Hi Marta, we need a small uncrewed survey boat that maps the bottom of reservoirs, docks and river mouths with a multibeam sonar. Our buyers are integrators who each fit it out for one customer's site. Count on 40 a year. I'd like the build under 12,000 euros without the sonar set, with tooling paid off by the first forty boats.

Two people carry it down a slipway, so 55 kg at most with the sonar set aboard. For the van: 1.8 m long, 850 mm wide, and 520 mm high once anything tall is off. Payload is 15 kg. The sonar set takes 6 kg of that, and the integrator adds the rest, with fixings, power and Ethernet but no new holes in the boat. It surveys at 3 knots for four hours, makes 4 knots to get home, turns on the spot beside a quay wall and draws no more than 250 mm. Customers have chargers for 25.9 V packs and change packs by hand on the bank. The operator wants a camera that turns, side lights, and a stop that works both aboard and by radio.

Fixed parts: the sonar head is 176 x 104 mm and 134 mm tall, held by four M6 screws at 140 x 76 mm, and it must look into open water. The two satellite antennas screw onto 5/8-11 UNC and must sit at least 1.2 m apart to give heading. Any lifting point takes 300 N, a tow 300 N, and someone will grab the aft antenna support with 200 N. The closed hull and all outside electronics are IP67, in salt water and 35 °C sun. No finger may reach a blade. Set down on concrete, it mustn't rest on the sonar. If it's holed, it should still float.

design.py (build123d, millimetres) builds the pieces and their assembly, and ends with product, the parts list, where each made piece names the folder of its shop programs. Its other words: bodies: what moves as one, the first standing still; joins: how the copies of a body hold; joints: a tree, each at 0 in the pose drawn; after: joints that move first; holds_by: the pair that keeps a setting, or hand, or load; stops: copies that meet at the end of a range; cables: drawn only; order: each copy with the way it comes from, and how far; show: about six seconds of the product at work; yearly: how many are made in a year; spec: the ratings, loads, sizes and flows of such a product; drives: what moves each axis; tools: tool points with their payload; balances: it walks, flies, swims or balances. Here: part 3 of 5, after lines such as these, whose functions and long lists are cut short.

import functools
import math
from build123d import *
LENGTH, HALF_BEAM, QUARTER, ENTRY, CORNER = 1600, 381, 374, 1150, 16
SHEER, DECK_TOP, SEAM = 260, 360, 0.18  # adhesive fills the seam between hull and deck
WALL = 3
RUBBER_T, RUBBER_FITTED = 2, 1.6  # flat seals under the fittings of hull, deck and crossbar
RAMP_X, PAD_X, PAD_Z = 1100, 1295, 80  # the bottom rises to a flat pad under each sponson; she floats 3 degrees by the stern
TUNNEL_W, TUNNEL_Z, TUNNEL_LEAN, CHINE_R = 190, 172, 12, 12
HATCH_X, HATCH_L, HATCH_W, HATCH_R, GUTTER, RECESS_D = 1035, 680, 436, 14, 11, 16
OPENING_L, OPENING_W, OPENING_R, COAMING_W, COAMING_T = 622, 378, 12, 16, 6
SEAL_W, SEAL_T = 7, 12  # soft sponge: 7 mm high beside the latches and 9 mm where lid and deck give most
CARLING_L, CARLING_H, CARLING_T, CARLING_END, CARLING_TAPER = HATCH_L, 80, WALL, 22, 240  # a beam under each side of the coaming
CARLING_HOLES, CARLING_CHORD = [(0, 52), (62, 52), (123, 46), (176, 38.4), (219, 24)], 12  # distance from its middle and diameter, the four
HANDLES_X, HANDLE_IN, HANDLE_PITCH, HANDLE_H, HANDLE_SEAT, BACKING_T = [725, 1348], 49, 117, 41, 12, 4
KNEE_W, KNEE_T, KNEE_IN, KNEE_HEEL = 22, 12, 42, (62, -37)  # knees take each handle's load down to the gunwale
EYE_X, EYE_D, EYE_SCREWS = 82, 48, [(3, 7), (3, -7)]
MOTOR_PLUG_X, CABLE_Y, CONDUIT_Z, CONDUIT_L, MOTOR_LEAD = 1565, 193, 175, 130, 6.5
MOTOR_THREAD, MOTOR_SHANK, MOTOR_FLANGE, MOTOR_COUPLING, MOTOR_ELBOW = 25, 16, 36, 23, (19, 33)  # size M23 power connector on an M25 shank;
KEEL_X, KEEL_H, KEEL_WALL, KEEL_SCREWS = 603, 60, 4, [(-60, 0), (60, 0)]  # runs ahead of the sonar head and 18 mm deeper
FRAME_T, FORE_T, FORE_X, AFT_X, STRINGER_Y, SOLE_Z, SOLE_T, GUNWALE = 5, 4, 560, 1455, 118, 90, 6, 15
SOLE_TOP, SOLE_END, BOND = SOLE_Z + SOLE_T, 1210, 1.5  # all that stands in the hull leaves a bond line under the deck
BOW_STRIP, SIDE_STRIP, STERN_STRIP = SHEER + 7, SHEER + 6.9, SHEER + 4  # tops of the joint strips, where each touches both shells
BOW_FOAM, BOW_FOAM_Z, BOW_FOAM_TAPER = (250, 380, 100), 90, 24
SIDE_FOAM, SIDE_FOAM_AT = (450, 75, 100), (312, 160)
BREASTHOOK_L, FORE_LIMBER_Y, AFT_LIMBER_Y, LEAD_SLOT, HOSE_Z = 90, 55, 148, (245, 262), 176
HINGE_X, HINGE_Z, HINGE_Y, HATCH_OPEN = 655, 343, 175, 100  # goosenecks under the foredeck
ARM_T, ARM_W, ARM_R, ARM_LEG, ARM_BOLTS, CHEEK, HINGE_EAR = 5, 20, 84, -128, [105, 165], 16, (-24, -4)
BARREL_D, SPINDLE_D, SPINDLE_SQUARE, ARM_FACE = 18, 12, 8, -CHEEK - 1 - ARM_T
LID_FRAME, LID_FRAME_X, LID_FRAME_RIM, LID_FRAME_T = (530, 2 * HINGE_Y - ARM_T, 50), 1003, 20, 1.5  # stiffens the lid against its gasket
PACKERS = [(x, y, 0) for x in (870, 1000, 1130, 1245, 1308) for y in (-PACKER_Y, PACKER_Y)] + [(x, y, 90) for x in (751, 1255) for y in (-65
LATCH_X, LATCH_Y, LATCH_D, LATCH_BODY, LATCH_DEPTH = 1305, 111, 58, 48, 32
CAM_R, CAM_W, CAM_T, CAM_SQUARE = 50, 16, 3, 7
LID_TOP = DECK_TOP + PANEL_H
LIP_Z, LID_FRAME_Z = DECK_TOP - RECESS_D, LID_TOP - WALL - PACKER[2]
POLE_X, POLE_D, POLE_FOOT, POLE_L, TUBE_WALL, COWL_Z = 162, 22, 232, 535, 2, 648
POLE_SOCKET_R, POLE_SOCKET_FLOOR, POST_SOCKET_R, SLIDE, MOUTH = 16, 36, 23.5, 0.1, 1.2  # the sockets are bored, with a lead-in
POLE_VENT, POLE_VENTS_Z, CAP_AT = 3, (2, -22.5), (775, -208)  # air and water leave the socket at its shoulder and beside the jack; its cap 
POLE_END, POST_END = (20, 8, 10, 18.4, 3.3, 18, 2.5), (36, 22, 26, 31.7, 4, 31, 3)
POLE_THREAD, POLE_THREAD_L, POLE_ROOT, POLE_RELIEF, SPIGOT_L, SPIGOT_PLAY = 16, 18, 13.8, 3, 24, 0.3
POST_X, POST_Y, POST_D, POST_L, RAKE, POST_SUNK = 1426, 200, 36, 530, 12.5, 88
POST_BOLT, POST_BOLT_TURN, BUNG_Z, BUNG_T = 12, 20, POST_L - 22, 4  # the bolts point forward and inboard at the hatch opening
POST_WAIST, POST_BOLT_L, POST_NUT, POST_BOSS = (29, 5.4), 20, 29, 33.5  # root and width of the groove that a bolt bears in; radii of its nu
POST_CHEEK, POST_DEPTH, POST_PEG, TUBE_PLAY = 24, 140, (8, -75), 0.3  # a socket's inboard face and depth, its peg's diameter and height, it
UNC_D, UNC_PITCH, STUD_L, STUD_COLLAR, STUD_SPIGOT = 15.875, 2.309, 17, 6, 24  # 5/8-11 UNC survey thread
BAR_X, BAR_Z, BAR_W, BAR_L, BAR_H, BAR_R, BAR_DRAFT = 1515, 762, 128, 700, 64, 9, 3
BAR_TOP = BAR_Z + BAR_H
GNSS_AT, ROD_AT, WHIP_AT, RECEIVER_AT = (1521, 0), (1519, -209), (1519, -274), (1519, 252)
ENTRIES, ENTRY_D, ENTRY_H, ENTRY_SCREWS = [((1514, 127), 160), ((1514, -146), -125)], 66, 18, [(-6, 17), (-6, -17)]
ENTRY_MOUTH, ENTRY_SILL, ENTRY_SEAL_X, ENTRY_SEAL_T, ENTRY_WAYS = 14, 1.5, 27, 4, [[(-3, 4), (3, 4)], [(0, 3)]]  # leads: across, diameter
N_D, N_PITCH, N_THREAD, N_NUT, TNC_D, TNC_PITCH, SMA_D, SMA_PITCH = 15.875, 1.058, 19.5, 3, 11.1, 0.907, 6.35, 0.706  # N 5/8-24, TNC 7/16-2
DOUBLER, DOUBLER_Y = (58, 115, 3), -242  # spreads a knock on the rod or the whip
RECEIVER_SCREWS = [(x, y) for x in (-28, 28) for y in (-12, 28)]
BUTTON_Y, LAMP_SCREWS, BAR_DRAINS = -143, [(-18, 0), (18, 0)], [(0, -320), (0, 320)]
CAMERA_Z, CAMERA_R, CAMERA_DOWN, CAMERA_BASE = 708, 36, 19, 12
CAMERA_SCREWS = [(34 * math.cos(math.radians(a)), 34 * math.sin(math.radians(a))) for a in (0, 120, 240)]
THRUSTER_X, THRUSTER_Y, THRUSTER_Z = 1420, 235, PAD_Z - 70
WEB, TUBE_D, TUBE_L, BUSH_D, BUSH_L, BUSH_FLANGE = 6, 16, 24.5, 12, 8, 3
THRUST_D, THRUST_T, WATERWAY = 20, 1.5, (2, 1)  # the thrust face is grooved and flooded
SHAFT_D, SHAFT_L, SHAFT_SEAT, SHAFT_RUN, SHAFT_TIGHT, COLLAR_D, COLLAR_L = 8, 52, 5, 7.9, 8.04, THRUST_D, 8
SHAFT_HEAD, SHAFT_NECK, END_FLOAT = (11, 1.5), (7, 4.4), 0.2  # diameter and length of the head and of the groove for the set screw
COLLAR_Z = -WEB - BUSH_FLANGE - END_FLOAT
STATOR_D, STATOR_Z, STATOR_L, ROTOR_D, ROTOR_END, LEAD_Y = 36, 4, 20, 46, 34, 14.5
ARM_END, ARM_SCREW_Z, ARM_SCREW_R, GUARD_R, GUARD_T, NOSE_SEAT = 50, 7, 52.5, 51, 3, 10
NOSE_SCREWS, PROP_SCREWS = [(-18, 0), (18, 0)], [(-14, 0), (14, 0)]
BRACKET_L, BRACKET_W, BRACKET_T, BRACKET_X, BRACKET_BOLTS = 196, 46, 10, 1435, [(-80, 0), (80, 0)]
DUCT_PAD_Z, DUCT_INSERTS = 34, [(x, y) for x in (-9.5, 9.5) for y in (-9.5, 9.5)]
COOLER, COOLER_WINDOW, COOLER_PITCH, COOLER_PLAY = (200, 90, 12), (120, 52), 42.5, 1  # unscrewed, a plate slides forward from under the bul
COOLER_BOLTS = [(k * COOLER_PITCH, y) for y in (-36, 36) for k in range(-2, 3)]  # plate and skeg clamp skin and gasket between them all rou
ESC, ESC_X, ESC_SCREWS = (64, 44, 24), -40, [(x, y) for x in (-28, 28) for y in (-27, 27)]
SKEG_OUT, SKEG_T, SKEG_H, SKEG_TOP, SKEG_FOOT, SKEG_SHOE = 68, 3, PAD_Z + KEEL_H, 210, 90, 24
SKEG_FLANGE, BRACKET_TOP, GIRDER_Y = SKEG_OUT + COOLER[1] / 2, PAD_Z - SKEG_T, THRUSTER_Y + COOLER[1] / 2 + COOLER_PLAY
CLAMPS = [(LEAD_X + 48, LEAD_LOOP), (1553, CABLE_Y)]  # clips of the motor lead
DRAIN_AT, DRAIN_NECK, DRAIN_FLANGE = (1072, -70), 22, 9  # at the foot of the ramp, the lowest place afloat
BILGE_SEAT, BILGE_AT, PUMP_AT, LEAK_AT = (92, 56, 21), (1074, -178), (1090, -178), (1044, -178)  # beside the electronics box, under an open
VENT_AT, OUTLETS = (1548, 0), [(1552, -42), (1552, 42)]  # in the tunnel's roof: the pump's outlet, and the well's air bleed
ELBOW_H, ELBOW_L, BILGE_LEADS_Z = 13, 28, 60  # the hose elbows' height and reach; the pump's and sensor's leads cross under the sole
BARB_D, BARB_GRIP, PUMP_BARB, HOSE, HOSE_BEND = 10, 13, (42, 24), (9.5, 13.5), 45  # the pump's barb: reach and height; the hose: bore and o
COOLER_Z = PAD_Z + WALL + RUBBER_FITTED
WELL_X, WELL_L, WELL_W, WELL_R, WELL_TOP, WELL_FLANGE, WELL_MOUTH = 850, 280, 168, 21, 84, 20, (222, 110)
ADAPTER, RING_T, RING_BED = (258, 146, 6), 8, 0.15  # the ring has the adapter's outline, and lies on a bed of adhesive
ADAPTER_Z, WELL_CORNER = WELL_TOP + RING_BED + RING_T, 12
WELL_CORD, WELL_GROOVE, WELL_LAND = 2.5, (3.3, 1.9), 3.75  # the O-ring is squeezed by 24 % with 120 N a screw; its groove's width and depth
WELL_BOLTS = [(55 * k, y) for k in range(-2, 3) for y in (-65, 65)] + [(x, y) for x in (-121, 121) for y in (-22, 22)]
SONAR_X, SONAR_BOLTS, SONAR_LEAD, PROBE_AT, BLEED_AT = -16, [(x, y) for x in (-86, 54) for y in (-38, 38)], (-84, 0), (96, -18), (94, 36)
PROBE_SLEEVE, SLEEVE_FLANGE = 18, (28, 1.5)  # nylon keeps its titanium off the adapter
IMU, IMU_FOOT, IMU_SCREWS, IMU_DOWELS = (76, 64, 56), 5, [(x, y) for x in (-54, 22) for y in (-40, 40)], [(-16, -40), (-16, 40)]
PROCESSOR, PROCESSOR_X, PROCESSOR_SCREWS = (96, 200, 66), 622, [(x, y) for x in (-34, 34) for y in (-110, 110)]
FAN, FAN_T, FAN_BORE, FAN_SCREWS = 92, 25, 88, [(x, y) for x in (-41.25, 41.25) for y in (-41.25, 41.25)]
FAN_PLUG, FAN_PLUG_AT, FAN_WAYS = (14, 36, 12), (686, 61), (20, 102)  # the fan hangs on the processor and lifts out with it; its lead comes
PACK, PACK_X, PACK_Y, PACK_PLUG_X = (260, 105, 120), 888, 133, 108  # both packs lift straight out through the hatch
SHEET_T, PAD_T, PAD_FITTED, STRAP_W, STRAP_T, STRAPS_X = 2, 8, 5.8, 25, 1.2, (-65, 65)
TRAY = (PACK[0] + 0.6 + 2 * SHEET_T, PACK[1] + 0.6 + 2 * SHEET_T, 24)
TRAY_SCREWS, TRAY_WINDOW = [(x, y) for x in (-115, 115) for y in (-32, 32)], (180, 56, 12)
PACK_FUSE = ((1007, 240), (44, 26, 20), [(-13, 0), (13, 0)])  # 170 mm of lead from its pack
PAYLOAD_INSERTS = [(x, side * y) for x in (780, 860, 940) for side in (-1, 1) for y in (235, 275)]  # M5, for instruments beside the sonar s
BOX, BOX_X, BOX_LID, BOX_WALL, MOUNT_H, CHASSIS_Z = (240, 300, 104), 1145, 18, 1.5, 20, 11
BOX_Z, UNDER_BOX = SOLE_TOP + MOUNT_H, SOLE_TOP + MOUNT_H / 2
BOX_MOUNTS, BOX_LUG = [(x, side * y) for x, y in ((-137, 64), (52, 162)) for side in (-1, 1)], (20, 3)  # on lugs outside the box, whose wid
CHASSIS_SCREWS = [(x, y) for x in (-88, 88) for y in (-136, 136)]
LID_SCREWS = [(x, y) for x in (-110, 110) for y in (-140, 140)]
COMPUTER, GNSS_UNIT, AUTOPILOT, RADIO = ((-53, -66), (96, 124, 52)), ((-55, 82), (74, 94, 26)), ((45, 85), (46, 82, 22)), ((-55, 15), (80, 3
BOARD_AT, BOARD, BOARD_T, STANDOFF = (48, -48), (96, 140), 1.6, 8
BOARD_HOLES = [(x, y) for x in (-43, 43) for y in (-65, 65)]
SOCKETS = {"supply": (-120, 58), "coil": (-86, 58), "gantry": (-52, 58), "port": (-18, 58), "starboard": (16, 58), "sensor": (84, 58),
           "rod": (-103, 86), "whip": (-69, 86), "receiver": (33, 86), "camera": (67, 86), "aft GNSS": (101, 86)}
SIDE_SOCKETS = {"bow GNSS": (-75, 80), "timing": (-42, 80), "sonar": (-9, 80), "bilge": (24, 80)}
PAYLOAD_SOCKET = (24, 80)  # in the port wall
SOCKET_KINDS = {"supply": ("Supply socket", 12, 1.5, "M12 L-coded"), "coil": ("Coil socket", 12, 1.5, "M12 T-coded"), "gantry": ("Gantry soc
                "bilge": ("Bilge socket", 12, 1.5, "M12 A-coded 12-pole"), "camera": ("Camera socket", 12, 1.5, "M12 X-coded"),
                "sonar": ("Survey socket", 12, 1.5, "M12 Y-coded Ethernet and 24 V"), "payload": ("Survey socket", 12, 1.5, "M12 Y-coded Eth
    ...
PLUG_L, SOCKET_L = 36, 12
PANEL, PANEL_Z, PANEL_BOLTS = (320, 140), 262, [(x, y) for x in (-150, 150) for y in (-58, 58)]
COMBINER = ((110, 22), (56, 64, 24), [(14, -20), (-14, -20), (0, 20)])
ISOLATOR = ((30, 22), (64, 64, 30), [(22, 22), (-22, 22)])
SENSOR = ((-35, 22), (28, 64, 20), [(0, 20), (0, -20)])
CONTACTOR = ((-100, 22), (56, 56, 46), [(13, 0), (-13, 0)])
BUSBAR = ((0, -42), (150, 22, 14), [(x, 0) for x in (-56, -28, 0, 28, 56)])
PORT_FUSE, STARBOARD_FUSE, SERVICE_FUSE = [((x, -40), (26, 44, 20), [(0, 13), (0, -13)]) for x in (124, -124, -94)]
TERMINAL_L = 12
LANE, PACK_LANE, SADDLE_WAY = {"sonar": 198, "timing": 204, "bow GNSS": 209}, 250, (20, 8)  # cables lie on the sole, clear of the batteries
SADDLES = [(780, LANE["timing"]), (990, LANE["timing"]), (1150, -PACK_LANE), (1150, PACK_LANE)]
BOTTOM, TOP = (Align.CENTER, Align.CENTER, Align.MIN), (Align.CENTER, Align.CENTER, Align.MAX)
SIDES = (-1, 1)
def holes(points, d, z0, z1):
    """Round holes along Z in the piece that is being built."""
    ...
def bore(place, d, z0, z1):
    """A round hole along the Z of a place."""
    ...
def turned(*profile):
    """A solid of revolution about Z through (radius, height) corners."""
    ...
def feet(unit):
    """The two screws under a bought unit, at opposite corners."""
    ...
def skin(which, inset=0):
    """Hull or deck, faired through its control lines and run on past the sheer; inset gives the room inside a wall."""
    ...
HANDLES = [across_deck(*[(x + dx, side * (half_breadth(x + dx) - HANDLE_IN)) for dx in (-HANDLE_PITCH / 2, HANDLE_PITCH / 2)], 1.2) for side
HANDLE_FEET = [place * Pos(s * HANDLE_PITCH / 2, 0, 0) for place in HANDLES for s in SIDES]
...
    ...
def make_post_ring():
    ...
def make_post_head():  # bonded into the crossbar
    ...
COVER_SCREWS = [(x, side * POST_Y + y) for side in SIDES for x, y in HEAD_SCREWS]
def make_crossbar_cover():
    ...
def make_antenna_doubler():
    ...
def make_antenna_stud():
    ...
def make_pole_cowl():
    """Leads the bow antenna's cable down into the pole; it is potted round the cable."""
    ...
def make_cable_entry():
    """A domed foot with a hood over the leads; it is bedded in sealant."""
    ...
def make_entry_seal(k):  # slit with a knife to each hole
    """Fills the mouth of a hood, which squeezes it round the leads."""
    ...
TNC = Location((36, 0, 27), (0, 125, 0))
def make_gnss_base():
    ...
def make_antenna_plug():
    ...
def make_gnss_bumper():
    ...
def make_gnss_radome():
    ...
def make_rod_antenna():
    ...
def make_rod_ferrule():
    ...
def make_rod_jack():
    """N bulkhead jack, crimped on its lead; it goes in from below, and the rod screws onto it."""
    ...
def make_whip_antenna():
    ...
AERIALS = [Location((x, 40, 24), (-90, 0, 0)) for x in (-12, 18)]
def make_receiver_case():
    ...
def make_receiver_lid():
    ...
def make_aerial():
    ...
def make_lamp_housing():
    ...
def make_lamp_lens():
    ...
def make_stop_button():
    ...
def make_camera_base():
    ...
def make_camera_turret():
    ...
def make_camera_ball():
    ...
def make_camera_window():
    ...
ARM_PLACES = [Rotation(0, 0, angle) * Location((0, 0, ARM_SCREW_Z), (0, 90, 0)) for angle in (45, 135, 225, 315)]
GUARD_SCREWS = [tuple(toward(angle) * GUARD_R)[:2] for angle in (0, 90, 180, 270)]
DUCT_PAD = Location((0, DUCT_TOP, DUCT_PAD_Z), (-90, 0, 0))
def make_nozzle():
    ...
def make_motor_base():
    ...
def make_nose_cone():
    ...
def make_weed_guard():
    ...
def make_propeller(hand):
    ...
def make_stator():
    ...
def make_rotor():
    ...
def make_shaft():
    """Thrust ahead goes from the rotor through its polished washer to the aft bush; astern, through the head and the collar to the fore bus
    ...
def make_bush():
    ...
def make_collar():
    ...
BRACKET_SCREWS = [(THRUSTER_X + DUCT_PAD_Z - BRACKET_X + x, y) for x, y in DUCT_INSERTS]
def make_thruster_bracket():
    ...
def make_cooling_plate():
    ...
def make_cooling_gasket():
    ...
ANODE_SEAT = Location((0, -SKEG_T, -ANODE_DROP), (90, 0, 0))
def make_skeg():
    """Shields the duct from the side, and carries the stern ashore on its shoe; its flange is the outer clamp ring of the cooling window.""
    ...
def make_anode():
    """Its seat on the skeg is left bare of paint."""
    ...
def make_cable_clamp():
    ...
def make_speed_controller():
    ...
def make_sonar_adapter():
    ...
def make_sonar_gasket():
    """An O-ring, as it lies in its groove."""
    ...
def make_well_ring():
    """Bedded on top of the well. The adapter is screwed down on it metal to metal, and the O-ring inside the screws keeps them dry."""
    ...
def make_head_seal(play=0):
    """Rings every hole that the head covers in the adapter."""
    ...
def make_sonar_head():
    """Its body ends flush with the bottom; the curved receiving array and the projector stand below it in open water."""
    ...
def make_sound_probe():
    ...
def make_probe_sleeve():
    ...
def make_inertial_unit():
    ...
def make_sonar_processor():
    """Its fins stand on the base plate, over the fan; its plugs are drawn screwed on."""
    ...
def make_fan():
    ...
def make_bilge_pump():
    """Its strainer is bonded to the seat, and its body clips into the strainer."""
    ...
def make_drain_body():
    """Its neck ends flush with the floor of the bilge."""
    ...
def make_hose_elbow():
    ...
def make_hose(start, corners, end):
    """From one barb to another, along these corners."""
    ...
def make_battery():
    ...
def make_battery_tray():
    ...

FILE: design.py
def make_battery_strap():
    """Drawn tight round tray and pack; it stays under the tray when its buckle is opened."""
    top = SHEET_T + PAD_FITTED + PACK[2]
    with BuildPart() as strap:
        for grow, mode in ((STRAP_T, Mode.ADD), (0, Mode.SUBTRACT)):
            with BuildSketch(Plane.YZ) as loop:
                half = [(TRAY[1] / 2 + grow, -grow), (TRAY[1] / 2 + grow, TRAY[2]), (PACK[1] / 2 + grow, top + grow)]
                Polygon(*half, *[(-y, z) for y, z in half[::-1]], align=None)
                fillet(loop.vertices().group_by(Axis.Y)[-1], 6 + grow)
                fillet(loop.vertices().group_by(Axis.Y)[0], 2 * SHEET_T + grow)
            extrude(amount=STRAP_W / 2, both=True, mode=mode)
        with Locations((0, 0, top + STRAP_T)):
            Box(STRAP_W + 3, 40, 11, align=BOTTOM)  # cam buckle
    return strap.part


def make_tray_pad():
    return flat_ring((PACK[0] - 14, PACK[1] - 14, 3), None, PAD_T)


SOCKET_SEATS = ({name: Location((BOX[0] / 2, y, z), (0, 90, 0)) for name, (y, z) in SOCKETS.items()}
                | {name: Location((x, BOX[1] / 2, z), (-90, 0, 0)) for name, (x, z) in SIDE_SOCKETS.items()}
                | {"payload": Location((PAYLOAD_SOCKET[0], -BOX[1] / 2, PAYLOAD_SOCKET[1]), (90, 0, 0))})


def box_room(z0, z1, lugs):
    with BuildPart() as room:
        with BuildSketch(Plane.XY.offset(z0)):
            RectangleRounded(BOX[0] - 2 * BOX_WALL, BOX[1] - 2 * BOX_WALL, 10 - BOX_WALL)
            if lugs:
                with Locations([(x * 1.02, y * 1.02) for x, y in LID_SCREWS]):
                    Rectangle(16, 16, mode=Mode.SUBTRACT)
        extrude(amount=z1 - z0)
    return room.part


def make_box():
    """The chassis passes the units' heat through the bosses to the metal walls."""
    with BuildPart() as box:
        add(flat_ring((*BOX[:2], 10), None, BOX[2]))
        add([box_room(BOX_WALL, BOX[2] - 14, False), box_room(BOX[2] - 14, BOX[2], True)], mode=Mode.SUBTRACT)
        with Locations(CHASSIS_SCREWS):
            Cylinder(8, CHASSIS_Z, align=BOTTOM)
        holes(CHASSIS_SCREWS, 4, WALL, CHASSIS_Z)
        holes(LID_SCREWS, 4, BOX[2] - 12, BOX[2])
        with BuildSketch():
            for x, y in BOX_MOUNTS:
                inward = Vector(12, 0) if abs(x) > BOX[0] / 2 else Vector(0, -math.copysign(12, y))
                SlotCenterPoint(Vector(x, y) + inward, (x, y), BOX_LUG[0])
            Rectangle(BOX[0] - BOX_WALL, BOX[1] - BOX_WALL, mode=Mode.SUBTRACT)
        extrude(amount=BOX_LUG[1])
        holes(BOX_MOUNTS, 6.6, 0, BOX_LUG[1])
        for name, place in SOCKET_SEATS.items():
            bore(place, SOCKET_KINDS[name][1] + 0.3, -BOX_WALL, 0)
    return box.part


def make_box_lid():
    with BuildPart() as lid:
        add(flat_ring((*BOX[:2], 10), None, BOX_LID))
        fillet(lid.edges().group_by(Axis.Z)[-1], 2)
        add(box_room(0, BOX_LID - BOX_WALL, True), mode=Mode.SUBTRACT)
        holes(LID_SCREWS, 4.5, 0, BOX_LID)
        holes(LID_SCREWS, 8, 8, BOX_LID)
    return lid.part


UNITS = [COMPUTER, GNSS_UNIT, AUTOPILOT, RADIO]
UNIT_SCREWS = [(unit[0][0] + x, unit[0][1] + y) for unit in UNITS for x, y in feet(unit)]
BOARD_POSTS = [(BOARD_AT[0] + x, BOARD_AT[1] + y) for x, y in BOARD_HOLES]


def make_chassis():
    with BuildPart() as plate:
        add(flat_ring((BOX[0] - 36, BOX[1] - 10, 6), None, SHEET_T, CHASSIS_SCREWS, 4.5))
        with BuildSketch(Plane((*BOARD_AT, 0))):
            RectangleRounded(BOARD[0] - 26, BOARD[1] - 26, 8)
        extrude(amount=SHEET_T, mode=Mode.SUBTRACT)
        holes(UNIT_SCREWS, 3.4, 0, SHEET_T)
        holes(BOARD_POSTS, 4.2, 0, SHEET_T)
    return plate.part


def make_board():
    return flat_ring((*BOARD, 3), None, BOARD_T, BOARD_HOLES, 3.2)


def make_unit(unit, fins=0):
    length, width, height = unit[1]
    with BuildPart() as case:
        add(flat_ring((length, width, 3), None, height))
        if fins:
            with Locations((0, 0, height)), GridLocations(0, width / (fins + 1), 1, fins):
                Box(length, 4, 12, align=TOP, mode=Mode.SUBTRACT)
        holes(feet(unit), 3, 0, 6)
    return case.part


def make_switchgear(unit, knob=False):
    _, (length, width, height), studs = unit
    with BuildPart() as gear:
        add(flat_ring((length, width, 4), None, height))
        with Locations([(x, y, height) for x, y in studs]):
            Cylinder(5, TERMINAL_L, align=BOTTOM)  # studs under insulating boots
        if knob:
            with Locations((0, -8, height)):
                Cylinder(20, 6, align=BOTTOM)
                Box(10, 38, 22, align=BOTTOM)
        holes(feet(unit), 4, 0, 8)
    return gear.part


SWITCHGEAR = [COMBINER, ISOLATOR, SENSOR, CONTACTOR, BUSBAR, PORT_FUSE, STARBOARD_FUSE, SERVICE_FUSE]
GEAR_SCREWS = [(unit[0][0] + x, unit[0][1] + y) for unit in SWITCHGEAR for x, y in feet(unit)]


def make_power_panel():
    with BuildPart() as panel:
        add(flat_ring((*PANEL, 6), None, FRAME_T, PANEL_BOLTS, 4.5))
        holes(GEAR_SCREWS, 4.5, 0, FRAME_T)
    return panel.part


def make_panel_socket(d):
    """A panel socket or coaxial bulkhead jack with its plug screwed on."""
    r = d / 2
    with BuildPart() as socket:
        add(turned((0, -SOCKET_L), (r, -SOCKET_L), (r, 0), (r + 3, 0), (r + 3, 4), (r + 1.5, 4), (r + 1.5, 18), (r + 0.5, 18), (0.75 * r, PLUG_L), (0, PLUG_L)))
    return socket.part


def make_rubber_mount():
    with BuildPart() as mount:
        add(turned((0, -14), (3, -14), (3, 0), (10, 0), (10, MOUNT_H), (0, MOUNT_H)))
        holes([(0, 0)], 6, MOUNT_H - 8, MOUNT_H)
    return mount.part


def make_plug(d, head, length):
    """A vent, plug or jack that screws through a wall."""
    with BuildPart() as plug:
        Cylinder(d / 2, length, align=TOP)
        with BuildSketch():
            RegularPolygon(head / 2, 6, major_radius=False)
        extrude(amount=6)
    return plug.part


def make_cable_saddle():
    width, height = SADDLE_WAY
    with BuildPart() as saddle:
        Box(30, width + 7, 1, align=BOTTOM)
        Box(10, width + 4, height + 3, align=BOTTOM)
        with Locations((0, 0, 1)):
            Box(10, width, height, align=BOTTOM, mode=Mode.SUBTRACT)
    return saddle.part


def make_small_block(length, width, height):
    return flat_ring((length, width, 2), None, height)


# ================================================================ standard parts
def shank(d, length):
    return [(0, -length), (0.38 * d, -length), (d / 2, 0.12 * d - length)]


def make_screw(kind, d, length):
    """kind: cap (ISO 4762), button (ISO 7380), sunk (ISO 10642), set (ISO 4026) or tapping."""
    r = d / 2
    cap = {3: 2.75, 4: 3.5, 5: 4.25, 6: 5}.get(d, 0.95 * d)
    outline = {"cap": shank(d, length) + [(r, 0), (cap, 0), (cap, 0.9 * d), (0.9 * cap, d), (0, d)],
               "button": shank(d, length) + [(r, 0), (0.95 * d, 0), (0.95 * d, 0.08 * d), (0.86 * d, 0.22 * d), (0.38 * d, 0.55 * d), (0, 0.55 * d)],
               "sunk": shank(d, length) + [(r, -0.62 * d), (1.12 * d, 0), (0, 0)],
               "set": shank(d, length) + [(r, 0), (0, 0)],
               "tapping": [(0, -length), (0.1 * d, -length), (r, 0.8 * d - length), (r, 0), (cap, 0), (cap, 0.48 * d), (0.62 * d, 0.83 * d), (0, 0.83 * d)]}[kind]
    with BuildPart() as screw:
        add(turned(*outline))
        with BuildSketch(Plane.XY.offset(outline[-1][1])):
            RegularPolygon({"cap": 0.4, "set": 0.25}.get(kind, 0.3) * d, 6, major_radius=False)
        extrude(amount=-0.42 * d, mode=Mode.SUBTRACT)
    return screw.part


def make_nut(d):
    """ISO 7040 lock nuts to M6, ISO 4035 thin nuts to M16, and the nuts of the deck sockets and coaxial jacks."""
    flats, hexagon, height = {4: (7, 3.2, 5), 5: (8, 4.7, 6.2), 6: (10, 5.2, 7), 8: (13, 4, 4), 12: (18, 6, 6), 16: (24, 8, 8), 25: (32, 6, 6), N_D: (19, N_NUT, N_NUT), TNC_D: (14, 3, 3), SMA_D: (9, 2, 2)}[d]
    with BuildPart() as nut:
        with BuildSketch():
            RegularPolygon(flats / 2, 6, major_radius=False)
        extrude(amount=hexagon)
        Cylinder(0.45 * flats, height, align=BOTTOM)
        holes([(0, 0)], d, 0, height)
    return nut.part


def make_thumb_screw():
    """DIN 653 M4 x 8."""
    with BuildPart() as screw:
        add(turned(*shank(4, 8), (2, 0), (8, 0), (8, 3.5), (0, 3.5)))
    return screw.part


def make_sleeve(bore_d, outside, z0, z1):
    """A washer, insert, standoff, stud or dowel."""
    with BuildPart() as sleeve:
        add(turned((bore_d / 2, z0), (outside / 2, z0), (outside / 2, z1), (bore_d / 2, z1)))
    return sleeve.part


def make_seal(bore_d, outside):
    """A flat rubber washer; its seat is Z = 0."""
    return make_sleeve(bore_d, outside, RUBBER_FITTED - RUBBER_T, RUBBER_FITTED)


def make_base_gasket(length, width, r, openings, d):
    """The rubber foot that comes with a bought fitting."""
    with BuildPart() as gasket:
        with BuildSketch(Plane.XY.offset(RUBBER_FITTED)):
            RectangleRounded(length, width, r)
        extrude(amount=-RUBBER_T)
        holes(openings, d, -RUBBER_T, RUBBER_T)
    return gasket.part


def make_o_ring(bore_d, cord):
    with BuildPart() as ring:
        Torus((bore_d + cord) / 2, cord / 2)
    return ring.part


def make_motor_socket():
    shank, flange, coupling = MOTOR_THREAD / 2, MOTOR_FLANGE / 2, MOTOR_COUPLING / 2
    with BuildPart() as socket:
        add(turned((0, -MOTOR_SHANK), (shank, -MOTOR_SHANK), (shank, 0), (flange, 0), (flange, 2), (flange - 1, 3), (coupling, 3), (coupling, 9), (0, 9)))
    return socket.part


def make_motor_plug():
    """An elbow plug with a fluted coupling nut and a gland: the thruster's lead leaves down the slope of the deck."""
    height, reach = MOTOR_ELBOW
    with BuildPart() as plug:
        add(turned((0, 3), (14.5, 3), (14.5, 10), (11, 11.5), (10, height - 2), (0, height - 2)))
        with PolarLocations(15.5, 12):
            Cylinder(1.8, 12, align=BOTTOM, mode=Mode.SUBTRACT)
        with Locations((0, 0, height - 1)):
            Sphere(10.5)
        with BuildSketch(Plane.YZ.offset(reach - 14)), Locations((0, height)):
            RegularPolygon(9.5, 6, major_radius=False)
        extrude(amount=9)
        with Locations((reach / 2, 0, height)):
            Cylinder(8, reach, rotation=(0, 90, 0))
        holes([(0, 0)], MOTOR_COUPLING, 3, 9.5)
    return plug.part


def make_antenna_bolt():
    with BuildPart() as bolt:
        Cylinder(UNC_D / 2, 22, align=TOP)
        with BuildSketch():
            RegularPolygon(11.9, 6, major_radius=False)
        extrude(amount=10)
    return bolt.part


# ================================================================ places
STAND, FLIP = Pos(0, 0, KEEL_H), Rotation(180, 0, 0)
ACROSS, ALONG = Plane.YZ.location, Plane.XZ.location
THRUSTERS = [Plane((THRUSTER_X, side * THRUSTER_Y, THRUSTER_Z), (0, 1, 0), (1, 0, 0)).location for side in SIDES]
PIVOTS = [Location((HINGE_X, side * HINGE_Y, HINGE_Z)) * ALONG for side in SIDES]
SPINDLES = [place * Pos(0, 0, ARM_T / 2 + 1 + CHEEK) for place in (PIVOTS[0] * FLIP, PIVOTS[1])]
BARRELS = [SPINDLES[0] * Rotation(0, 0, -2 * math.degrees(math.atan2(*HINGE_EAR[::-1]))), SPINDLES[1]]
ARM_SEATS = [Location((HINGE_X + x, side * (LID_FRAME[1] / 2 - LID_FRAME_T), HINGE_Z), (90 * side, 0, 0)) for side in SIDES for x in ARM_BOLTS]
LATCHES = [Location((LATCH_X, side * LATCH_Y, LID_TOP + RUBBER_FITTED)) for side in SIDES]
POLE = Location((POLE_X, 0, POLE_FOOT))
POLE_JACK = POLE * Pos(0, 0, -POLE_SOCKET_FLOOR) * FLIP
POST_PINS = [post * post_pin(side) for post, side in zip(POSTS, SIDES)]
POST_SOCKETS = [Location((x, y, DECK_TOP)) for x, y in POST_HOLES]
POST_SCREWS = [socket * place for socket, side in zip(POST_SOCKETS, SIDES) for place in post_screws(side)]
POST_NUTS = [socket * post_nut(side) for socket, side in zip(POST_SOCKETS, SIDES)]
# The caps of the post sockets are stowed in the carlings, and drawn out toward the middle of the hatch
SOCKET_CAPS = [Location((HATCH_X + CARLING_HOLES[3][0], side * (OPENING_W + COAMING_W - CARLING_T) / 2, LIP_Z - WALL - CARLING_CHORD - CARLING_HOLES[3][1] / 2), (90 * side, 0, 0)) for side in SIDES]
SKEGS = [Location((BRACKET_X, side * (THRUSTER_Y + SKEG_OUT), PAD_Z), (0, 0, 90 - 90 * side)) for side in SIDES]
ANODES = [skeg * ANODE_SEAT for skeg in SKEGS]
PUMP, LEAK = Location((*PUMP_AT, BILGE_SEAT[2])), Location((*LEAK_AT, BILGE_SEAT[2]))
ROD_JACK, ROD_FOOT = Location((*ROD_AT, BAR_TOP - WALL - DOUBLER[2])) * FLIP, Location((*ROD_AT, BAR_TOP + RUBBER_FITTED + N_NUT))
ANTENNAS = [Location((POLE_X, 0, POLE_FOOT + POLE_L + STUD_COLLAR), (0, 0, 12)), Location((*GNSS_AT, BAR_TOP), (0, 0, 180))]
CAMERA = Location((BAR_X, 0, CAMERA_Z))
CAMERA_EYE = CAMERA * Rotation(0, -CAMERA_DOWN, 0)
COVER, DOUBLER_Z = BAR * Pos(0, 0, WALL), BAR_TOP - WALL - DOUBLER[2]
ADAPTER_AT = Location((WELL_X, 0, ADAPTER_Z))
ADAPTER_TOP = ADAPTER_AT * Pos(0, 0, ADAPTER[2])
TRAYS = [Location((PACK_X, side * PACK_Y, SOLE_TOP)) for side in SIDES]
PACKS = [tray * Pos(0, 0, SHEET_T + PAD_FITTED) for tray in TRAYS]
PACK_FUSES = [Location((PACK_FUSE[0][0], side * PACK_FUSE[0][1], SOLE_TOP)) for side in SIDES]
PROCESSOR_AT = Location((PROCESSOR_X, 0, SOLE_TOP))
KEEL, DRAIN = Location((KEEL_X, 0, 0)), Location((*DRAIN_AT, -DRAIN_FLANGE)) * FLIP
ELBOWS = [Location((x, y, TUNNEL_Z + WALL), (0, 0, 180)) for x, y in OUTLETS] + [ADAPTER_TOP * Pos(*BLEED_AT)]
# The tips of the barbs, Z outward: both outlets, the well's bleed and the pump. Both hoses run up the ramp and through the aft bulkhead.
BARBS = [place * Location((ELBOW_L, 0, RUBBER_FITTED + ELBOW_H), (0, 90, 0)) for place in ELBOWS] + [PUMP * Location((PUMP_BARB[0], 0, PUMP_BARB[1]), (0, 90, 0))]
PUMP_WAY, BLEED_WAY = ([(x, y, z) for x, z in rise + [(AFT_X - 35, HOSE_Z), (AFT_X + 18, HOSE_Z)]] for (_, y), rise in zip(OUTLETS, ([(1330, 122)], [(1012, UNDER_BOX), (1285, UNDER_BOX)])))
ENTRY_SEALS = [seat * Pos(ENTRY_SEAL_X, 0, ENTRY_SILL + ENTRY_MOUTH / 2) * ACROSS for seat in ENTRY_SEATS]
BOX_AT = Location((BOX_X, 0, BOX_Z))
CHASSIS = BOX_AT * Pos(0, 0, CHASSIS_Z + SHEET_T)
PCB = CHASSIS * Pos(*BOARD_AT, STANDOFF - SHEET_T)
PANEL_AT = Plane((AFT_X, 0, PANEL_Z), (0, -1, 0), (-1, 0, 0)).location
PANEL_FACE = PANEL_AT * Pos(0, 0, FRAME_T)
ESCS = [cooler * Pos(ESC_X, 0, COOLER_Z + COOLER[2]) for cooler in COOLERS]
JUNCTION = Location((BAR_X - 22, -80, BAR_TOP - WALL)) * FLIP
TRANSOM = [skin("hull").find_intersection_points(Axis((LENGTH / 2, CABLE_Y, CONDUIT_Z + dz), (1, 0, 0)))[-1][0] for dz in (-1, 1)]
CONDUITS = [Plane(((TRANSOM[0].X + TRANSOM[1].X) / 2 + 0.1, side * CABLE_Y, CONDUIT_Z), (TRANSOM[1] - TRANSOM[0]).cross(Vector(0, -1, 0)), TRANSOM[1] - TRANSOM[0]).location for side in SIDES]


def spread(places, points, z=0, turn=Location()):
    return [place * Pos(x, y, z) * turn for place in (places if isinstance(places, list) else [places]) for x, y in points]


def at(place, x=0, y=0, z=0):
    return (place * Pos(x, y, z)).position


if __name__ == "__main__":
    cap, button, sunk = (functools.cache(functools.partial(make_screw, kind)) for kind in ("cap", "button", "sunk"))
    tapping, nut = functools.cache(functools.partial(make_screw, "tapping", 2.9)), functools.cache(make_nut)
    washer_m16, insert_m4, insert_m5 = make_sleeve(17, 30, 0, 3), make_sleeve(4, 5, -6, 0), make_sleeve(5, 6, -6, 0)
    seal_m16, side_gunwale, SEATED = make_seal(16, 26), make_side_gunwale(), Pos(0, 0, RUBBER_FITTED)
    ORIGIN, MIDDLE = Location(), [(0, 0)]

    def many(piece, places):
        return [STAND * place * piece for place in places]

    def sockets(*names):
        return many(make_panel_socket(SOCKET_KINDS[names[0]][1]), [BOX_AT * SOCKET_SEATS[name] for name in names])

    def socket_nuts(d):
        return many(nut(d), [BOX_AT * SOCKET_SEATS[name] * Pos(0, 0, -BOX_WALL) * FLIP for name, kind in SOCKET_KINDS.items() if kind[1] == d])

    assembly = Compound(children=[
        STAND * make_hull(),  # Hull-1
        STAND * make_deck(),  # Deck-1
        STAND * Location((HATCH_X, 0, DECK_TOP)) * make_hatch(),  # Hatch-1
        STAND * FIN_SEATS[0, -1] * make_fin(0, -1),  # Port fore fin-1
        STAND * FIN_SEATS[1, -1] * make_fin(1, -1),  # Port middle fin-1
        STAND * FIN_SEATS[2, -1] * make_fin(2, -1),  # Port aft fin-1
        STAND * FIN_SEATS[0, 1] * make_fin(0, 1),  # Starboard fore fin-1
        STAND * FIN_SEATS[1, 1] * make_fin(1, 1),  # Starboard middle fin-1
        STAND * FIN_SEATS[2, 1] * make_fin(2, 1),  # Starboard aft fin-1
        *many(make_conduit(), [CONDUITS[0], CONDUITS[1] * FLIP]),  # Conduit
        STAND * KEEL * make_keel(),  # Keel-1
        *many(insert_m5, spread(KEEL, KEEL_SCREWS)),  # Keel insert
        *many(make_sleeve(5.3, 15, 0, 1.2), spread(KEEL, KEEL_SCREWS, WALL)),  # Keel washer
        *many(button(5, 10), spread(KEEL, KEEL_SCREWS, WALL + 1.2)),  # Keel screw
        STAND * Pos(FORE_X, 0, 0) * ACROSS * make_fore_bulkhead(),  # Fore bulkhead-1
        STAND * Pos(AFT_X, 0, 0) * ACROSS * make_aft_bulkhead(),  # Aft bulkhead-1
        *many(make_stringer(), [Pos(0, y, 0) * ALONG for y in (-STRINGER_Y, STRINGER_Y + FRAME_T)]),  # Stringer
        *many(make_skeg_girder(), [Pos(0, y, 0) * ALONG for y in (-GIRDER_Y, GIRDER_Y + FRAME_T)]),  # Skeg girder
        *many(make_post_web(), [Pos(0, y, 0) * ALONG for y in (POST_CHEEK + FRAME_T - POST_Y, POST_Y - POST_CHEEK)]),  # Post web
        STAND * Pos(0, 0, BOW_STRIP - GUNWALE - FRAME_T) * make_breasthook(),  # Breasthook-1
        STAND * Pos(0, 0, SOLE_Z) * make_sole(),  # Sole-1
        *many(insert_m4, spread(ORIGIN, SOLE_INSERTS, SOLE_TOP)),  # Sole insert
        *many(insert_m5, spread(ORIGIN, PAYLOAD_INSERTS, SOLE_TOP)),  # Payload insert
        STAND * Pos(0, 0, BOW_STRIP - GUNWALE) * make_bow_gunwale(),  # Bow gunwale-1
        STAND * Pos(0, 0, SIDE_STRIP) * FLIP * side_gunwale,  # Side gunwale-1
        STAND * Pos(0, 0, SIDE_STRIP - GUNWALE) * side_gunwale,  # Side gunwale-2
        STAND * Pos(0, 0, STERN_STRIP - GUNWALE) * make_stern_gunwale(),  # Stern gunwale-1
        STAND * Pos(FORE_X - BOW_FOAM[0] / 2, 0, BOW_FOAM_Z + BOW_FOAM[2] / 2) * make_bow_foam(),  # Bow foam-1
        *many(make_side_foam(), [Pos(AFT_X - SIDE_FOAM[0] / 2, side * SIDE_FOAM_AT[0], SIDE_FOAM_AT[1] + SIDE_FOAM[2] / 2) for side in SIDES]),  # Side foam
        STAND * Pos(*BILGE_AT, BILGE_SEAT[2]) * make_bilge_seat(),  # Bilge seat-1
        STAND * LEAK * make_small_block(22, 40, 12),  # Leak sensor-1
        STAND * PUMP * make_bilge_pump(),  # Bilge pump-1
        *many(make_hose_elbow(), spread(ELBOWS, MIDDLE, RUBBER_FITTED)),  # Hose elbow
        STAND * make_hose(BARBS[3], [(SOLE_END + 5, PUMP_AT[1] + 12, 72)] + PUMP_WAY, BARBS[0]),  # Pump hose-1
        STAND * make_hose(BARBS[2], BLEED_WAY, BARBS[1]),  # Bleed hose-1
        *many(make_sleeve(HOSE[1] - 0.4, HOSE[1] + 0.8, -10, -3), BARBS),  # Hose clip
        *many(seal_m16, ELBOWS),  # Elbow seal
        *many(nut(16), [place * Pos(0, 0, -wall) * FLIP for place, wall in zip(ELBOWS, (WALL, WALL, ADAPTER[2]))]),  # Elbow nut
        STAND * Pos(*DRAIN_AT) * make_drain_body(),  # Drain body-1
        STAND * DRAIN * SEATED * make_plug(16, 24, 12),  # Drain plug-1
        STAND * DRAIN * seal_m16,  # Drain seal-1
        STAND * Pos(*VENT_AT, TUNNEL_Z) * FLIP * SEATED * make_plug(12, 17, 12),  # Vent-1
        STAND * Pos(*VENT_AT, TUNNEL_Z) * FLIP * make_seal(12, 18),  # Vent seal-1
        STAND * Pos(*VENT_AT, TUNNEL_Z + WALL) * nut(12),  # Vent nut-1

        STAND * Pos(HATCH_X, 0, LIP_Z) * make_coaming(),  # Coaming-1

        *many(make_carling(), [Pos(HATCH_X, side * (OPENING_W + COAMING_W) / 2 + CARLING_T / 2, LIP_Z - WALL) * ALONG for side in SIDES]),  # Carling
        STAND * Pos(HATCH_X, 0, (LIP_Z + COAMING_T + DECK_TOP - WALL - SEAL_T) / 2) * make_hatch_gasket(),  # Hatch gasket-1
        STAND * PIVOTS[0] * make_hinge_bracket(-1),  # Port hinge bracket-1
        STAND * PIVOTS[1] * make_hinge_bracket(1),  # Starboard hinge bracket-1
        *many(make_hinge_barrel(), BARRELS),  # Hinge barrel
        *many(make_hinge_shaft(), SPINDLES),  # Hinge shaft
        *many(make_sleeve(4.3, 12, 0, 1), spread(SPINDLES, MIDDLE, ARM_FACE, FLIP)),  # Spindle washer
        *many(button(4, 8), spread(SPINDLES, MIDDLE, ARM_FACE - 1, FLIP)),  # Spindle screw
        *many(insert_m4, spread(BARRELS, [HINGE_EAR])),  # Hinge insert
        *many(cap(4, 8), spread(BARRELS, [HINGE_EAR], 2)),  # Hinge screw
        *many(make_hinge_arm(), spread(PIVOTS, MIDDLE, -ARM_T / 2)),  # Hinge arm
        STAND * Pos(LID_FRAME_X, 0, LID_FRAME_Z) * make_hatch_frame(),  # Hatch frame-1
        *many(make_hatch_packer(), [Location((x, y, LID_FRAME_Z), (0, 0, turn)) for x, y, turn in PACKERS]),  # Hatch packer
        *many(cap(5, 16), ARM_SEATS),  # Frame screw
        *many(nut(5), spread(ARM_SEATS, MIDDLE, -LID_FRAME_T - ARM_T, FLIP)),  # Frame nut
        *many(make_latch_body(), LATCHES),  # Latch body
        *many(make_latch_handle(), LATCHES),  # Latch handle
        *many(make_latch_nut(), spread(LATCHES, MIDDLE, -RUBBER_FITTED - WALL, FLIP)),  # Latch nut
        *many(make_seal(LATCH_BODY, LATCH_D - 1), spread(LATCHES, MIDDLE, -RUBBER_FITTED)),  # Latch seal
        *many(make_latch_cam(), spread(LATCHES, MIDDLE, -LATCH_DEPTH - CAM_T)),  # Latch cam
        *many(make_sleeve(4.3, 12, 0, 1), spread(LATCHES, MIDDLE, -LATCH_DEPTH - CAM_T, FLIP)),  # Cam washer
        *many(button(4, 8), spread(LATCHES, MIDDLE, -LATCH_DEPTH - CAM_T - 1, FLIP)),  # Cam screw
        *many(make_latch_keeper(), [Pos(HATCH_X + OPENING_L / 2, side * LATCH_Y, LIP_Z - WALL) for side in SIDES]),  # Latch keeper

        *many(make_handle(), spread(HANDLES, MIDDLE, RUBBER_FITTED)),  # Handle
        *many(make_seal(6, 22), HANDLE_FEET),  # Handle seal
        *many(cap(6, 40), spread(HANDLE_FEET, MIDDLE, RUBBER_FITTED + HANDLE_SEAT)),  # Handle screw
        STAND * HANDLES[0] * make_handle_knee(0),  # Port fore knee-1
        STAND * HANDLES[1] * make_handle_knee(1),  # Port aft knee-1
        STAND * HANDLES[2] * make_handle_knee(2),  # Starboard fore knee-1
        STAND * HANDLES[3] * make_handle_knee(3),  # Starboard aft knee-1
        *many(make_sleeve(6.4, 18, 0, 1.6), spread(HANDLE_FEET, MIDDLE, -WALL - KNEE_T, FLIP)),  # Handle washer
        *many(nut(6), spread(HANDLE_FEET, MIDDLE, -WALL - KNEE_T - 1.6, FLIP)),  # Handle nut
        STAND * EYE * SEATED * make_tow_eye(),  # Tow eye-1
        STAND * EYE * make_base_gasket(EYE_D - 1, EYE_D - 1, EYE_D / 2 - 1, EYE_SCREWS, 5),  # Eye gasket-1
        STAND * EYE * Pos(0, 0, -WALL - BACKING_T) * make_eye_backing(),  # Eye backing-1
        *many(sunk(5, 20), spread(EYE * SEATED, EYE_SCREWS, 4)),  # Eye screw
        *many(nut(5), spread(EYE, EYE_SCREWS, -WALL - BACKING_T, FLIP)),  # Eye nut
        *many(make_motor_socket(), spread(MOTOR_SEATS, MIDDLE, RUBBER_FITTED)),  # Motor socket
        *many(make_motor_plug(), spread(MOTOR_SEATS, MIDDLE, RUBBER_FITTED)),  # Motor plug
        *many(make_seal(MOTOR_THREAD, MOTOR_FLANGE), MOTOR_SEATS),  # Motor seal
        *many(nut(MOTOR_THREAD), spread(MOTOR_SEATS, MIDDLE, -WALL, FLIP)),  # Motor nut

        STAND * POLE * make_pole_collar(),  # Pole collar-1
        STAND * POLE * make_pole_socket(),  # Pole socket-1
        STAND * POLE_JACK * seal_m16,  # Jack seal-1
        STAND * POLE_JACK * SEATED * make_pole_jack(),  # Pole jack-1
        STAND * Pos(*CAP_AT, SOLE_TOP) * make_cap(POLE_HOLE, 8),  # Pole cap-1
        *many(make_cap(POST_D + 2 * MOUTH, 14), SOCKET_CAPS),  # Socket cap
        STAND * POLE * make_pole_foot(),  # Pole foot-1
        STAND * POLE * Pos(0, 0, -POLE_THREAD_L) * make_pole_plug(),  # Pole plug-1
        STAND * POLE * Pos(0, 0, POLE_END[2]) * make_o_ring(*POLE_END[5:]),  # Pole O-ring-1
        STAND * POLE * make_bow_pole(),  # Bow pole-1
        STAND * Pos(POLE_X, 0, COWL_Z) * make_pole_cowl(),  # Pole cowl-1
        STAND * POLE * Pos(0, 0, POLE_L) * make_antenna_stud(),  # Antenna stud-1
        *many(make_gnss_base(), ANTENNAS),  # GNSS base
        *many(make_gnss_bumper(), ANTENNAS),  # GNSS bumper
        *many(make_gnss_radome(), ANTENNAS),  # GNSS radome
        *many(make_antenna_plug(), [place * TNC for place in ANTENNAS]),  # Antenna plug

        STAND * POST_SOCKETS[0] * make_post_socket(-1),  # Port post socket-1
        STAND * POST_SOCKETS[1] * make_post_socket(1),  # Starboard post socket-1
        *many(insert_m5, POST_SCREWS),  # Socket insert
        *many(make_sleeve(5.3, 15, 0, 1.2), spread(POST_SCREWS, MIDDLE, FRAME_T)),  # Socket washer
        *many(button(5, 12), spread(POST_SCREWS, MIDDLE, FRAME_T + 1.2)),  # Socket screw
        *many(nut(5), POST_NUTS),  # Post nut
        *many(make_post_ring(), POST_SOCKETS),  # Post ring
        *many(make_o_ring(*POST_END[5:]), spread(POSTS, MIDDLE, POST_END[2])),  # Post O-ring
        *many(make_post_foot(), POSTS),  # Post foot
        *many(make_post(), POSTS),  # Post
        STAND * POSTS[0] * Pos(0, 0, BUNG_Z) * make_bung(-1),  # Port post bung-1
        STAND * POSTS[1] * Pos(0, 0, BUNG_Z) * make_bung(1),  # Starboard post bung-1
        *many(cap(5, POST_BOLT_L), spread(POST_PINS, MIDDLE, POST_WAIST[0] / 2 + POST_BOLT_L)),  # Post bolt
        *many(make_post_head(), spread(COVER, [(0, side * POST_Y) for side in SIDES])),  # Post head
        STAND * BAR * make_crossbar(),  # Crossbar-1
        STAND * BAR * make_crossbar_cover(),  # Crossbar cover-1
        *many(insert_m4, spread(COVER, COVER_SCREWS, 0, FLIP)),  # Cover insert
        *many(button(4, 10), spread(BAR, COVER_SCREWS, 0, FLIP)),  # Cover screw
        STAND * Pos(*GNSS_AT, BAR_TOP - WALL) * FLIP * washer_m16,  # Antenna washer-1
        STAND * Pos(*GNSS_AT, BAR_TOP - WALL - 3) * FLIP * make_antenna_bolt(),  # Antenna bolt-1
        STAND * Pos(BAR_X, DOUBLER_Y, DOUBLER_Z) * make_antenna_doubler(),  # Antenna doubler-1
        STAND * Pos(*ROD_AT, BAR_TOP) * make_seal(16, 22),  # Ferrule seal-1
        STAND * ROD_JACK * make_rod_jack(),  # Rod jack-1
        STAND * ROD_FOOT * make_rod_ferrule(),  # Rod ferrule-1
        STAND * ROD_FOOT * make_rod_antenna(),  # Rod antenna-1
        STAND * Pos(*ROD_AT, BAR_TOP) * SEATED * nut(N_D),  # Rod nut-1
        STAND * Pos(*WHIP_AT, BAR_TOP) * make_whip_antenna(),  # Whip antenna-1
        STAND * Pos(*WHIP_AT, DOUBLER_Z) * FLIP * nut(6),  # Whip nut-1
        STAND * RECEIVER * make_receiver_case(),  # Receiver case-1
        STAND * RECEIVER * make_receiver_lid(),  # Receiver lid-1
        *many(make_aerial(), [RECEIVER * place * Rotation(0, 0, lean) for place, lean in zip(AERIALS, (-1, 13))]),  # Aerial
        *many(button(4, 10), spread(RECEIVER, RECEIVER_SCREWS, -WALL, FLIP)),  # Receiver screw
        *many(make_cable_entry(), ENTRY_SEATS),  # Cable entry
        STAND * ENTRY_SEALS[0] * make_entry_seal(0),  # Starboard entry seal-1
        STAND * ENTRY_SEALS[1] * make_entry_seal(1),  # Port entry seal-1
        *many(tapping(9.5), spread(ENTRY_SEATS, ENTRY_SCREWS, -WALL, FLIP)),  # Entry screw
        STAND * LAMPS[0] * SEATED * make_lamp_housing(),  # Port lamp-1
        STAND * LAMPS[0] * SEATED * make_lamp_lens(),  # Red lens-1
        STAND * LAMPS[1] * SEATED * make_lamp_housing(),  # Starboard lamp-1
        STAND * LAMPS[1] * SEATED * make_lamp_lens(),  # Green lens-1
        *many(make_base_gasket(57, 47, 17, LAMP_SCREWS + MIDDLE, 6), LAMPS),  # Lamp gasket
        *many(button(4, 10), spread(LAMPS, LAMP_SCREWS, -WALL, FLIP)),  # Lamp screw
        STAND * BUTTON * SEATED * make_stop_button(),  # Stop button-1
        STAND * BUTTON * make_seal(16, 20),  # Button seal-1
        STAND * BUTTON * Pos(0, 0, -WALL) * FLIP * nut(16),  # Button nut-1
        STAND * JUNCTION * make_small_block(20, 36, 20),  # Terminal block-1
        STAND * CAMERA * make_camera_base(),  # Camera base-1
        STAND * CAMERA * make_camera_turret(),  # Camera turret-1
        STAND * CAMERA_EYE * make_camera_ball(),  # Camera ball-1
        STAND * CAMERA_EYE * make_camera_window(),  # Camera window-1
        *many(button(4, 10), spread(COVER, CAMERA_SCREWS)),  # Camera screw

        *many(make_nozzle(), THRUSTERS),  # Nozzle
        *many(insert_m4, spread([place * DUCT_PAD for place in THRUSTERS], DUCT_INSERTS)),  # Nozzle insert
        *many(make_motor_base(), THRUSTERS),  # Motor base
        *many(tapping(13), spread([place * arm for place in THRUSTERS for arm in ARM_PLACES], MIDDLE, ARM_SCREW_R)),  # Arm screw
        *many(make_bush(), [place * end for place in THRUSTERS for end in (Pos(0, 0, -WEB), Pos(0, 0, TUBE_L) * FLIP)]),  # Bush
        *many(make_stator(), spread(THRUSTERS, MIDDLE, STATOR_Z)),  # Stator
        *many(make_rotor(), THRUSTERS),  # Rotor
        *many(make_sleeve(SHAFT_D + 0.1, THRUST_D, 0, THRUST_T), spread(THRUSTERS, MIDDLE, TUBE_L + BUSH_FLANGE)),  # Thrust washer
        *many(make_shaft(), spread(THRUSTERS, MIDDLE, ROTOR_END, FLIP)),  # Shaft
        *many(make_collar(), spread(THRUSTERS, MIDDLE, COLLAR_Z, FLIP)),  # Collar
        *many(make_screw("set", 4, 6), [place * Location((SHAFT_NECK[0] / 2 + 6, 0, COLLAR_Z - COLLAR_L / 2), (0, 90, 0)) for place in THRUSTERS]),  # Collar screw
        STAND * THRUSTERS[0] * make_propeller(1),  # Port propeller-1
        STAND * THRUSTERS[1] * make_propeller(-1),  # Starboard propeller-1
        *many(button(3, 8), spread(THRUSTERS, PROP_SCREWS, ROTOR_END + 3)),  # Propeller screw
        *many(make_nose_cone(), spread(THRUSTERS, MIDDLE, -WEB)),  # Nose cone
        *many(tapping(16), spread(THRUSTERS, NOSE_SCREWS, -WEB - NOSE_SEAT, FLIP)),  # Nose screw
        *many(make_weed_guard(), THRUSTERS),  # Weed guard
        *many(tapping(9.5), spread(THRUSTERS, GUARD_SCREWS, -GUARD_T, FLIP)),  # Guard screw
        *many(make_thruster_bracket(), spread(COOLERS, MIDDLE, BRACKET_TOP - BRACKET_T)),  # Thruster bracket
        *many(sunk(4, 16), spread(COOLERS, BRACKET_SCREWS, BRACKET_TOP)),  # Nozzle screw
        *many(sunk(5, 25), spread(COOLERS, BRACKET_BOLTS, BRACKET_TOP - BRACKET_T, FLIP)),  # Bracket screw
        *many(make_cooling_gasket(), spread(COOLERS, MIDDLE, COOLER_Z - RUBBER_T)),  # Cooling gasket
        *many(make_cooling_plate(), spread(COOLERS, MIDDLE, COOLER_Z)),  # Cooling plate
        *many(make_skeg(), SKEGS),  # Skeg
        *many(make_anode(), ANODES),  # Anode
        *many(button(5, 10), spread(ANODES, MIDDLE, -SKEG_T, FLIP)),  # Anode screw
        *many(button(5, 14), spread(COOLERS, COOLER_BOLTS, BRACKET_TOP, FLIP)),  # Skeg screw
        *many(make_cable_clamp(), [Pos(x, side * y, PAD_Z) for side in SIDES for x, y in CLAMPS]),  # Cable clamp
        *many(make_speed_controller(), ESCS),  # Speed controller
        *many(cap(3, 8), spread(ESCS, ESC_SCREWS, 3)),  # Controller screw

        STAND * Pos(WELL_X, 0, WALL) * make_sonar_well(),  # Sonar well-1
        STAND * ADAPTER_AT * Pos(0, 0, -RING_T) * make_well_ring(),  # Well ring-1
        STAND * ADAPTER_AT * Pos(0, 0, -WELL_GROOVE[1] / 2) * make_sonar_gasket(),  # Sonar gasket-1
        STAND * ADAPTER_AT * make_sonar_adapter(),  # Sonar adapter-1
        *many(cap(4, 12), spread(ADAPTER_TOP, WELL_BOLTS)),  # Adapter screw
        STAND * ADAPTER_AT * make_sonar_head(),  # Sonar head-1
        STAND * ADAPTER_AT * Pos(SONAR_X, 0, -RUBBER_T) * make_head_seal(),  # Head seal-1
        *many(cap(6, 16), spread(ADAPTER_TOP, SONAR_BOLTS)),  # Sonar screw
        STAND * ADAPTER_AT * Pos(*PROBE_AT, -RUBBER_FITTED) * make_sound_probe(),  # Sound probe-1
        STAND * ADAPTER_AT * Pos(*PROBE_AT) * FLIP * seal_m16,  # Probe seal-1
        STAND * ADAPTER_TOP * Pos(*PROBE_AT) * make_probe_sleeve(),  # Probe sleeve-1
        STAND * ADAPTER_TOP * Pos(*PROBE_AT, SLEEVE_FLANGE[1]) * nut(16),  # Probe nut-1
        STAND * ADAPTER_TOP * make_inertial_unit(),  # Inertial unit-1
        *many(make_sleeve(0, 4, 0, 10), spread(ADAPTER_AT, IMU_DOWELS)),  # Inertial dowel
        *many(cap(4, 10), spread(ADAPTER_TOP, IMU_SCREWS, IMU_FOOT)),  # Inertial screw
        STAND * PROCESSOR_AT * make_sonar_processor(),  # Sonar processor-1
        *many(make_thumb_screw(), spread(PROCESSOR_AT, PROCESSOR_SCREWS, 2)),  # Processor screw
        STAND * PROCESSOR_AT * Pos(0, 0, -FAN_T) * make_fan(),  # Fan-1
        *many(button(4, 30), spread(PROCESSOR_AT, FAN_SCREWS, -FAN_T, FLIP)),  # Fan screw
        STAND * Pos(*FAN_PLUG_AT, SOLE_TOP) * make_small_block(*FAN_PLUG),  # Fan plug-1

        *many(make_battery_tray(), TRAYS),  # Battery tray
        *many(button(4, 8), spread(TRAYS, TRAY_SCREWS, SHEET_T)),  # Tray screw
        *many(make_tray_pad(), spread(TRAYS, MIDDLE, SHEET_T)),  # Tray pad
        *many(make_battery(), PACKS),  # Battery
        *many(make_battery_strap(), spread(TRAYS, [(x, 0) for x in STRAPS_X])),  # Battery strap
        *many(make_switchgear(PACK_FUSE), PACK_FUSES),  # Pack fuse
        *many(button(4, 12), spread(ORIGIN, FUSE_SCREWS, SOLE_Z, FLIP)),  # Fuse screw

        *many(make_rubber_mount(), spread(ORIGIN, SOLE_MOUNTS, SOLE_TOP)),  # Rubber mount
        *many(nut(6), spread(ORIGIN, SOLE_MOUNTS, SOLE_Z, FLIP)),  # Mount nut
        STAND * BOX_AT * make_box(),  # Electronics box-1
        *many(button(6, 10), spread(BOX_AT, BOX_MOUNTS, BOX_LUG[1])),  # Mount screw
        STAND * BOX_AT * Pos(0, 0, BOX[2]) * make_box_lid(),  # Box lid-1
        *many(cap(4, 16), spread(BOX_AT, LID_SCREWS, BOX[2] + 8)),  # Lid screw
        *sockets("supply"),  # Supply socket
        *sockets("coil"),  # Coil socket
        *sockets("gantry"),  # Gantry socket
        *sockets("bilge"),  # Bilge socket
        *sockets("camera"),  # Camera socket
        *sockets("sonar", "payload"),  # Survey socket
        *sockets("port"),  # Port throttle socket
        *sockets("starboard"),  # Starboard throttle socket
        *sockets("sensor"),  # Sensor socket
        *sockets("receiver"),  # Receiver socket
        *sockets("timing"),  # Timing socket
        *sockets("bow GNSS", "aft GNSS"),  # GNSS jack
        *sockets("rod"),  # Radio jack
        *sockets("whip"),  # Modem jack
        *socket_nuts(12),  # Socket nut
        *socket_nuts(8),  # Small socket nut
        *socket_nuts(TNC_D),  # TNC nut
        *socket_nuts(SMA_D),  # SMA nut
        STAND * BOX_AT * Pos(0, 0, CHASSIS_Z) * make_chassis(),  # Chassis-1
        *many(button(4, 8), spread(CHASSIS, CHASSIS_SCREWS)),  # Chassis screw
        STAND * CHASSIS * Pos(*COMPUTER[0]) * make_unit(COMPUTER, fins=14),  # Computer-1
        STAND * CHASSIS * Pos(*GNSS_UNIT[0]) * make_unit(GNSS_UNIT),  # GNSS receiver-1
        STAND * CHASSIS * Pos(*AUTOPILOT[0]) * make_unit(AUTOPILOT),  # Autopilot-1
        STAND * CHASSIS * Pos(*RADIO[0]) * make_unit(RADIO),  # Data radio-1
        *many(button(3, 6), spread(CHASSIS, UNIT_SCREWS, -SHEET_T, FLIP)),  # Unit screw
        *many(make_sleeve(3, 4.2, 0, STANDOFF), spread(CHASSIS, BOARD_POSTS, -SHEET_T)),  # Standoff
        STAND * PCB * make_board(),  # Interface board-1
        *many(button(3, 6), spread(PCB, BOARD_HOLES, BOARD_T)),  # Board screw

        STAND * PANEL_AT * make_power_panel(),  # Power panel-1
        STAND * PANEL_FACE * Pos(*COMBINER[0]) * make_switchgear(COMBINER),  # Combiner-1
        STAND * PANEL_FACE * Pos(*ISOLATOR[0]) * make_switchgear(ISOLATOR, knob=True),  # Isolator-1
        STAND * PANEL_FACE * Pos(*SENSOR[0]) * make_switchgear(SENSOR),  # Current sensor-1
        STAND * PANEL_FACE * Pos(*CONTACTOR[0]) * make_switchgear(CONTACTOR),  # Contactor-1
        STAND * PANEL_FACE * Pos(*BUSBAR[0]) * make_switchgear(BUSBAR),  # Busbar-1
        *many(make_switchgear(PORT_FUSE), spread(PANEL_FACE, [PORT_FUSE[0], STARBOARD_FUSE[0]])),  # Thruster fuse
        STAND * PANEL_FACE * Pos(*SERVICE_FUSE[0]) * make_switchgear(SERVICE_FUSE),  # Service fuse-1
        *many(button(4, 12), spread(PANEL_AT, GEAR_SCREWS, 0, FLIP)),  # Switchgear screw
        *many(button(4, 10), spread(PANEL_FACE, PANEL_BOLTS)),  # Panel screw
        *many(make_sleeve(4, 5, -FRAME_T, 0), spread(PANEL_AT, PANEL_BOLTS)),  # Panel insert
        *many(make_cable_saddle(), spread(ORIGIN, SADDLES, SOLE_TOP)),  # Cable saddle
    ])


# ================================================================ wiring
def lead(d, finish, *corners):
    """A cable along these corners, each rounded to a radius of 5 d + 4, or less where its legs are short."""
    p, through = [STAND.position + Vector(c) for c in corners], []
    way = [(b - a).normalized() for a, b in zip(p, p[1:])]
    need = [0] + [math.tan(math.radians(u.get_angle(v)) / 2) for u, v in zip(way, way[1:])] + [0]
    fits = [(b - a).length / max(m + n, 0.001) for a, b, m, n in zip(p, p[1:], need, need[1:])]
    for k, corner in enumerate(p):
        cut = need[k] * min([5 * d + 4] + fits[max(k - 1, 0):k + 1])
        for point, direction in [(corner - way[k - 1] * cut, way[k - 1])] * (k > 0) + [(corner + way[k % len(way)] * cut, way[k % len(way)])] * (k < len(way)):
            if not through or (point - through[-1][0]).length > 1:
                through.append((point, direction))
    return {"d": d, "finish": finish, "through": [["boat", [round(c, 1) for c in point], [round(c, 3) for c in direction]] for point, direction in through]}


def plug(name, out):
    """Two points on the line of a plug on the electronics box: the far one first."""
    return at(BOX_AT * SOCKET_SEATS[name], z=PLUG_L + out), at(BOX_AT * SOCKET_SEATS[name], z=PLUG_L)


def pigtail(name, run):
    return at(BOX_AT * SOCKET_SEATS[name], z=-SOCKET_L), at(BOX_AT * SOCKET_SEATS[name], z=-SOCKET_L - run)


def stud(unit, k, x=None):
    tip = at(PANEL_FACE * Pos(*unit[0]), *unit[2][k], unit[1][2] + TERMINAL_L)
    return tip if x is None else Vector(x, tip.Y, tip.Z)
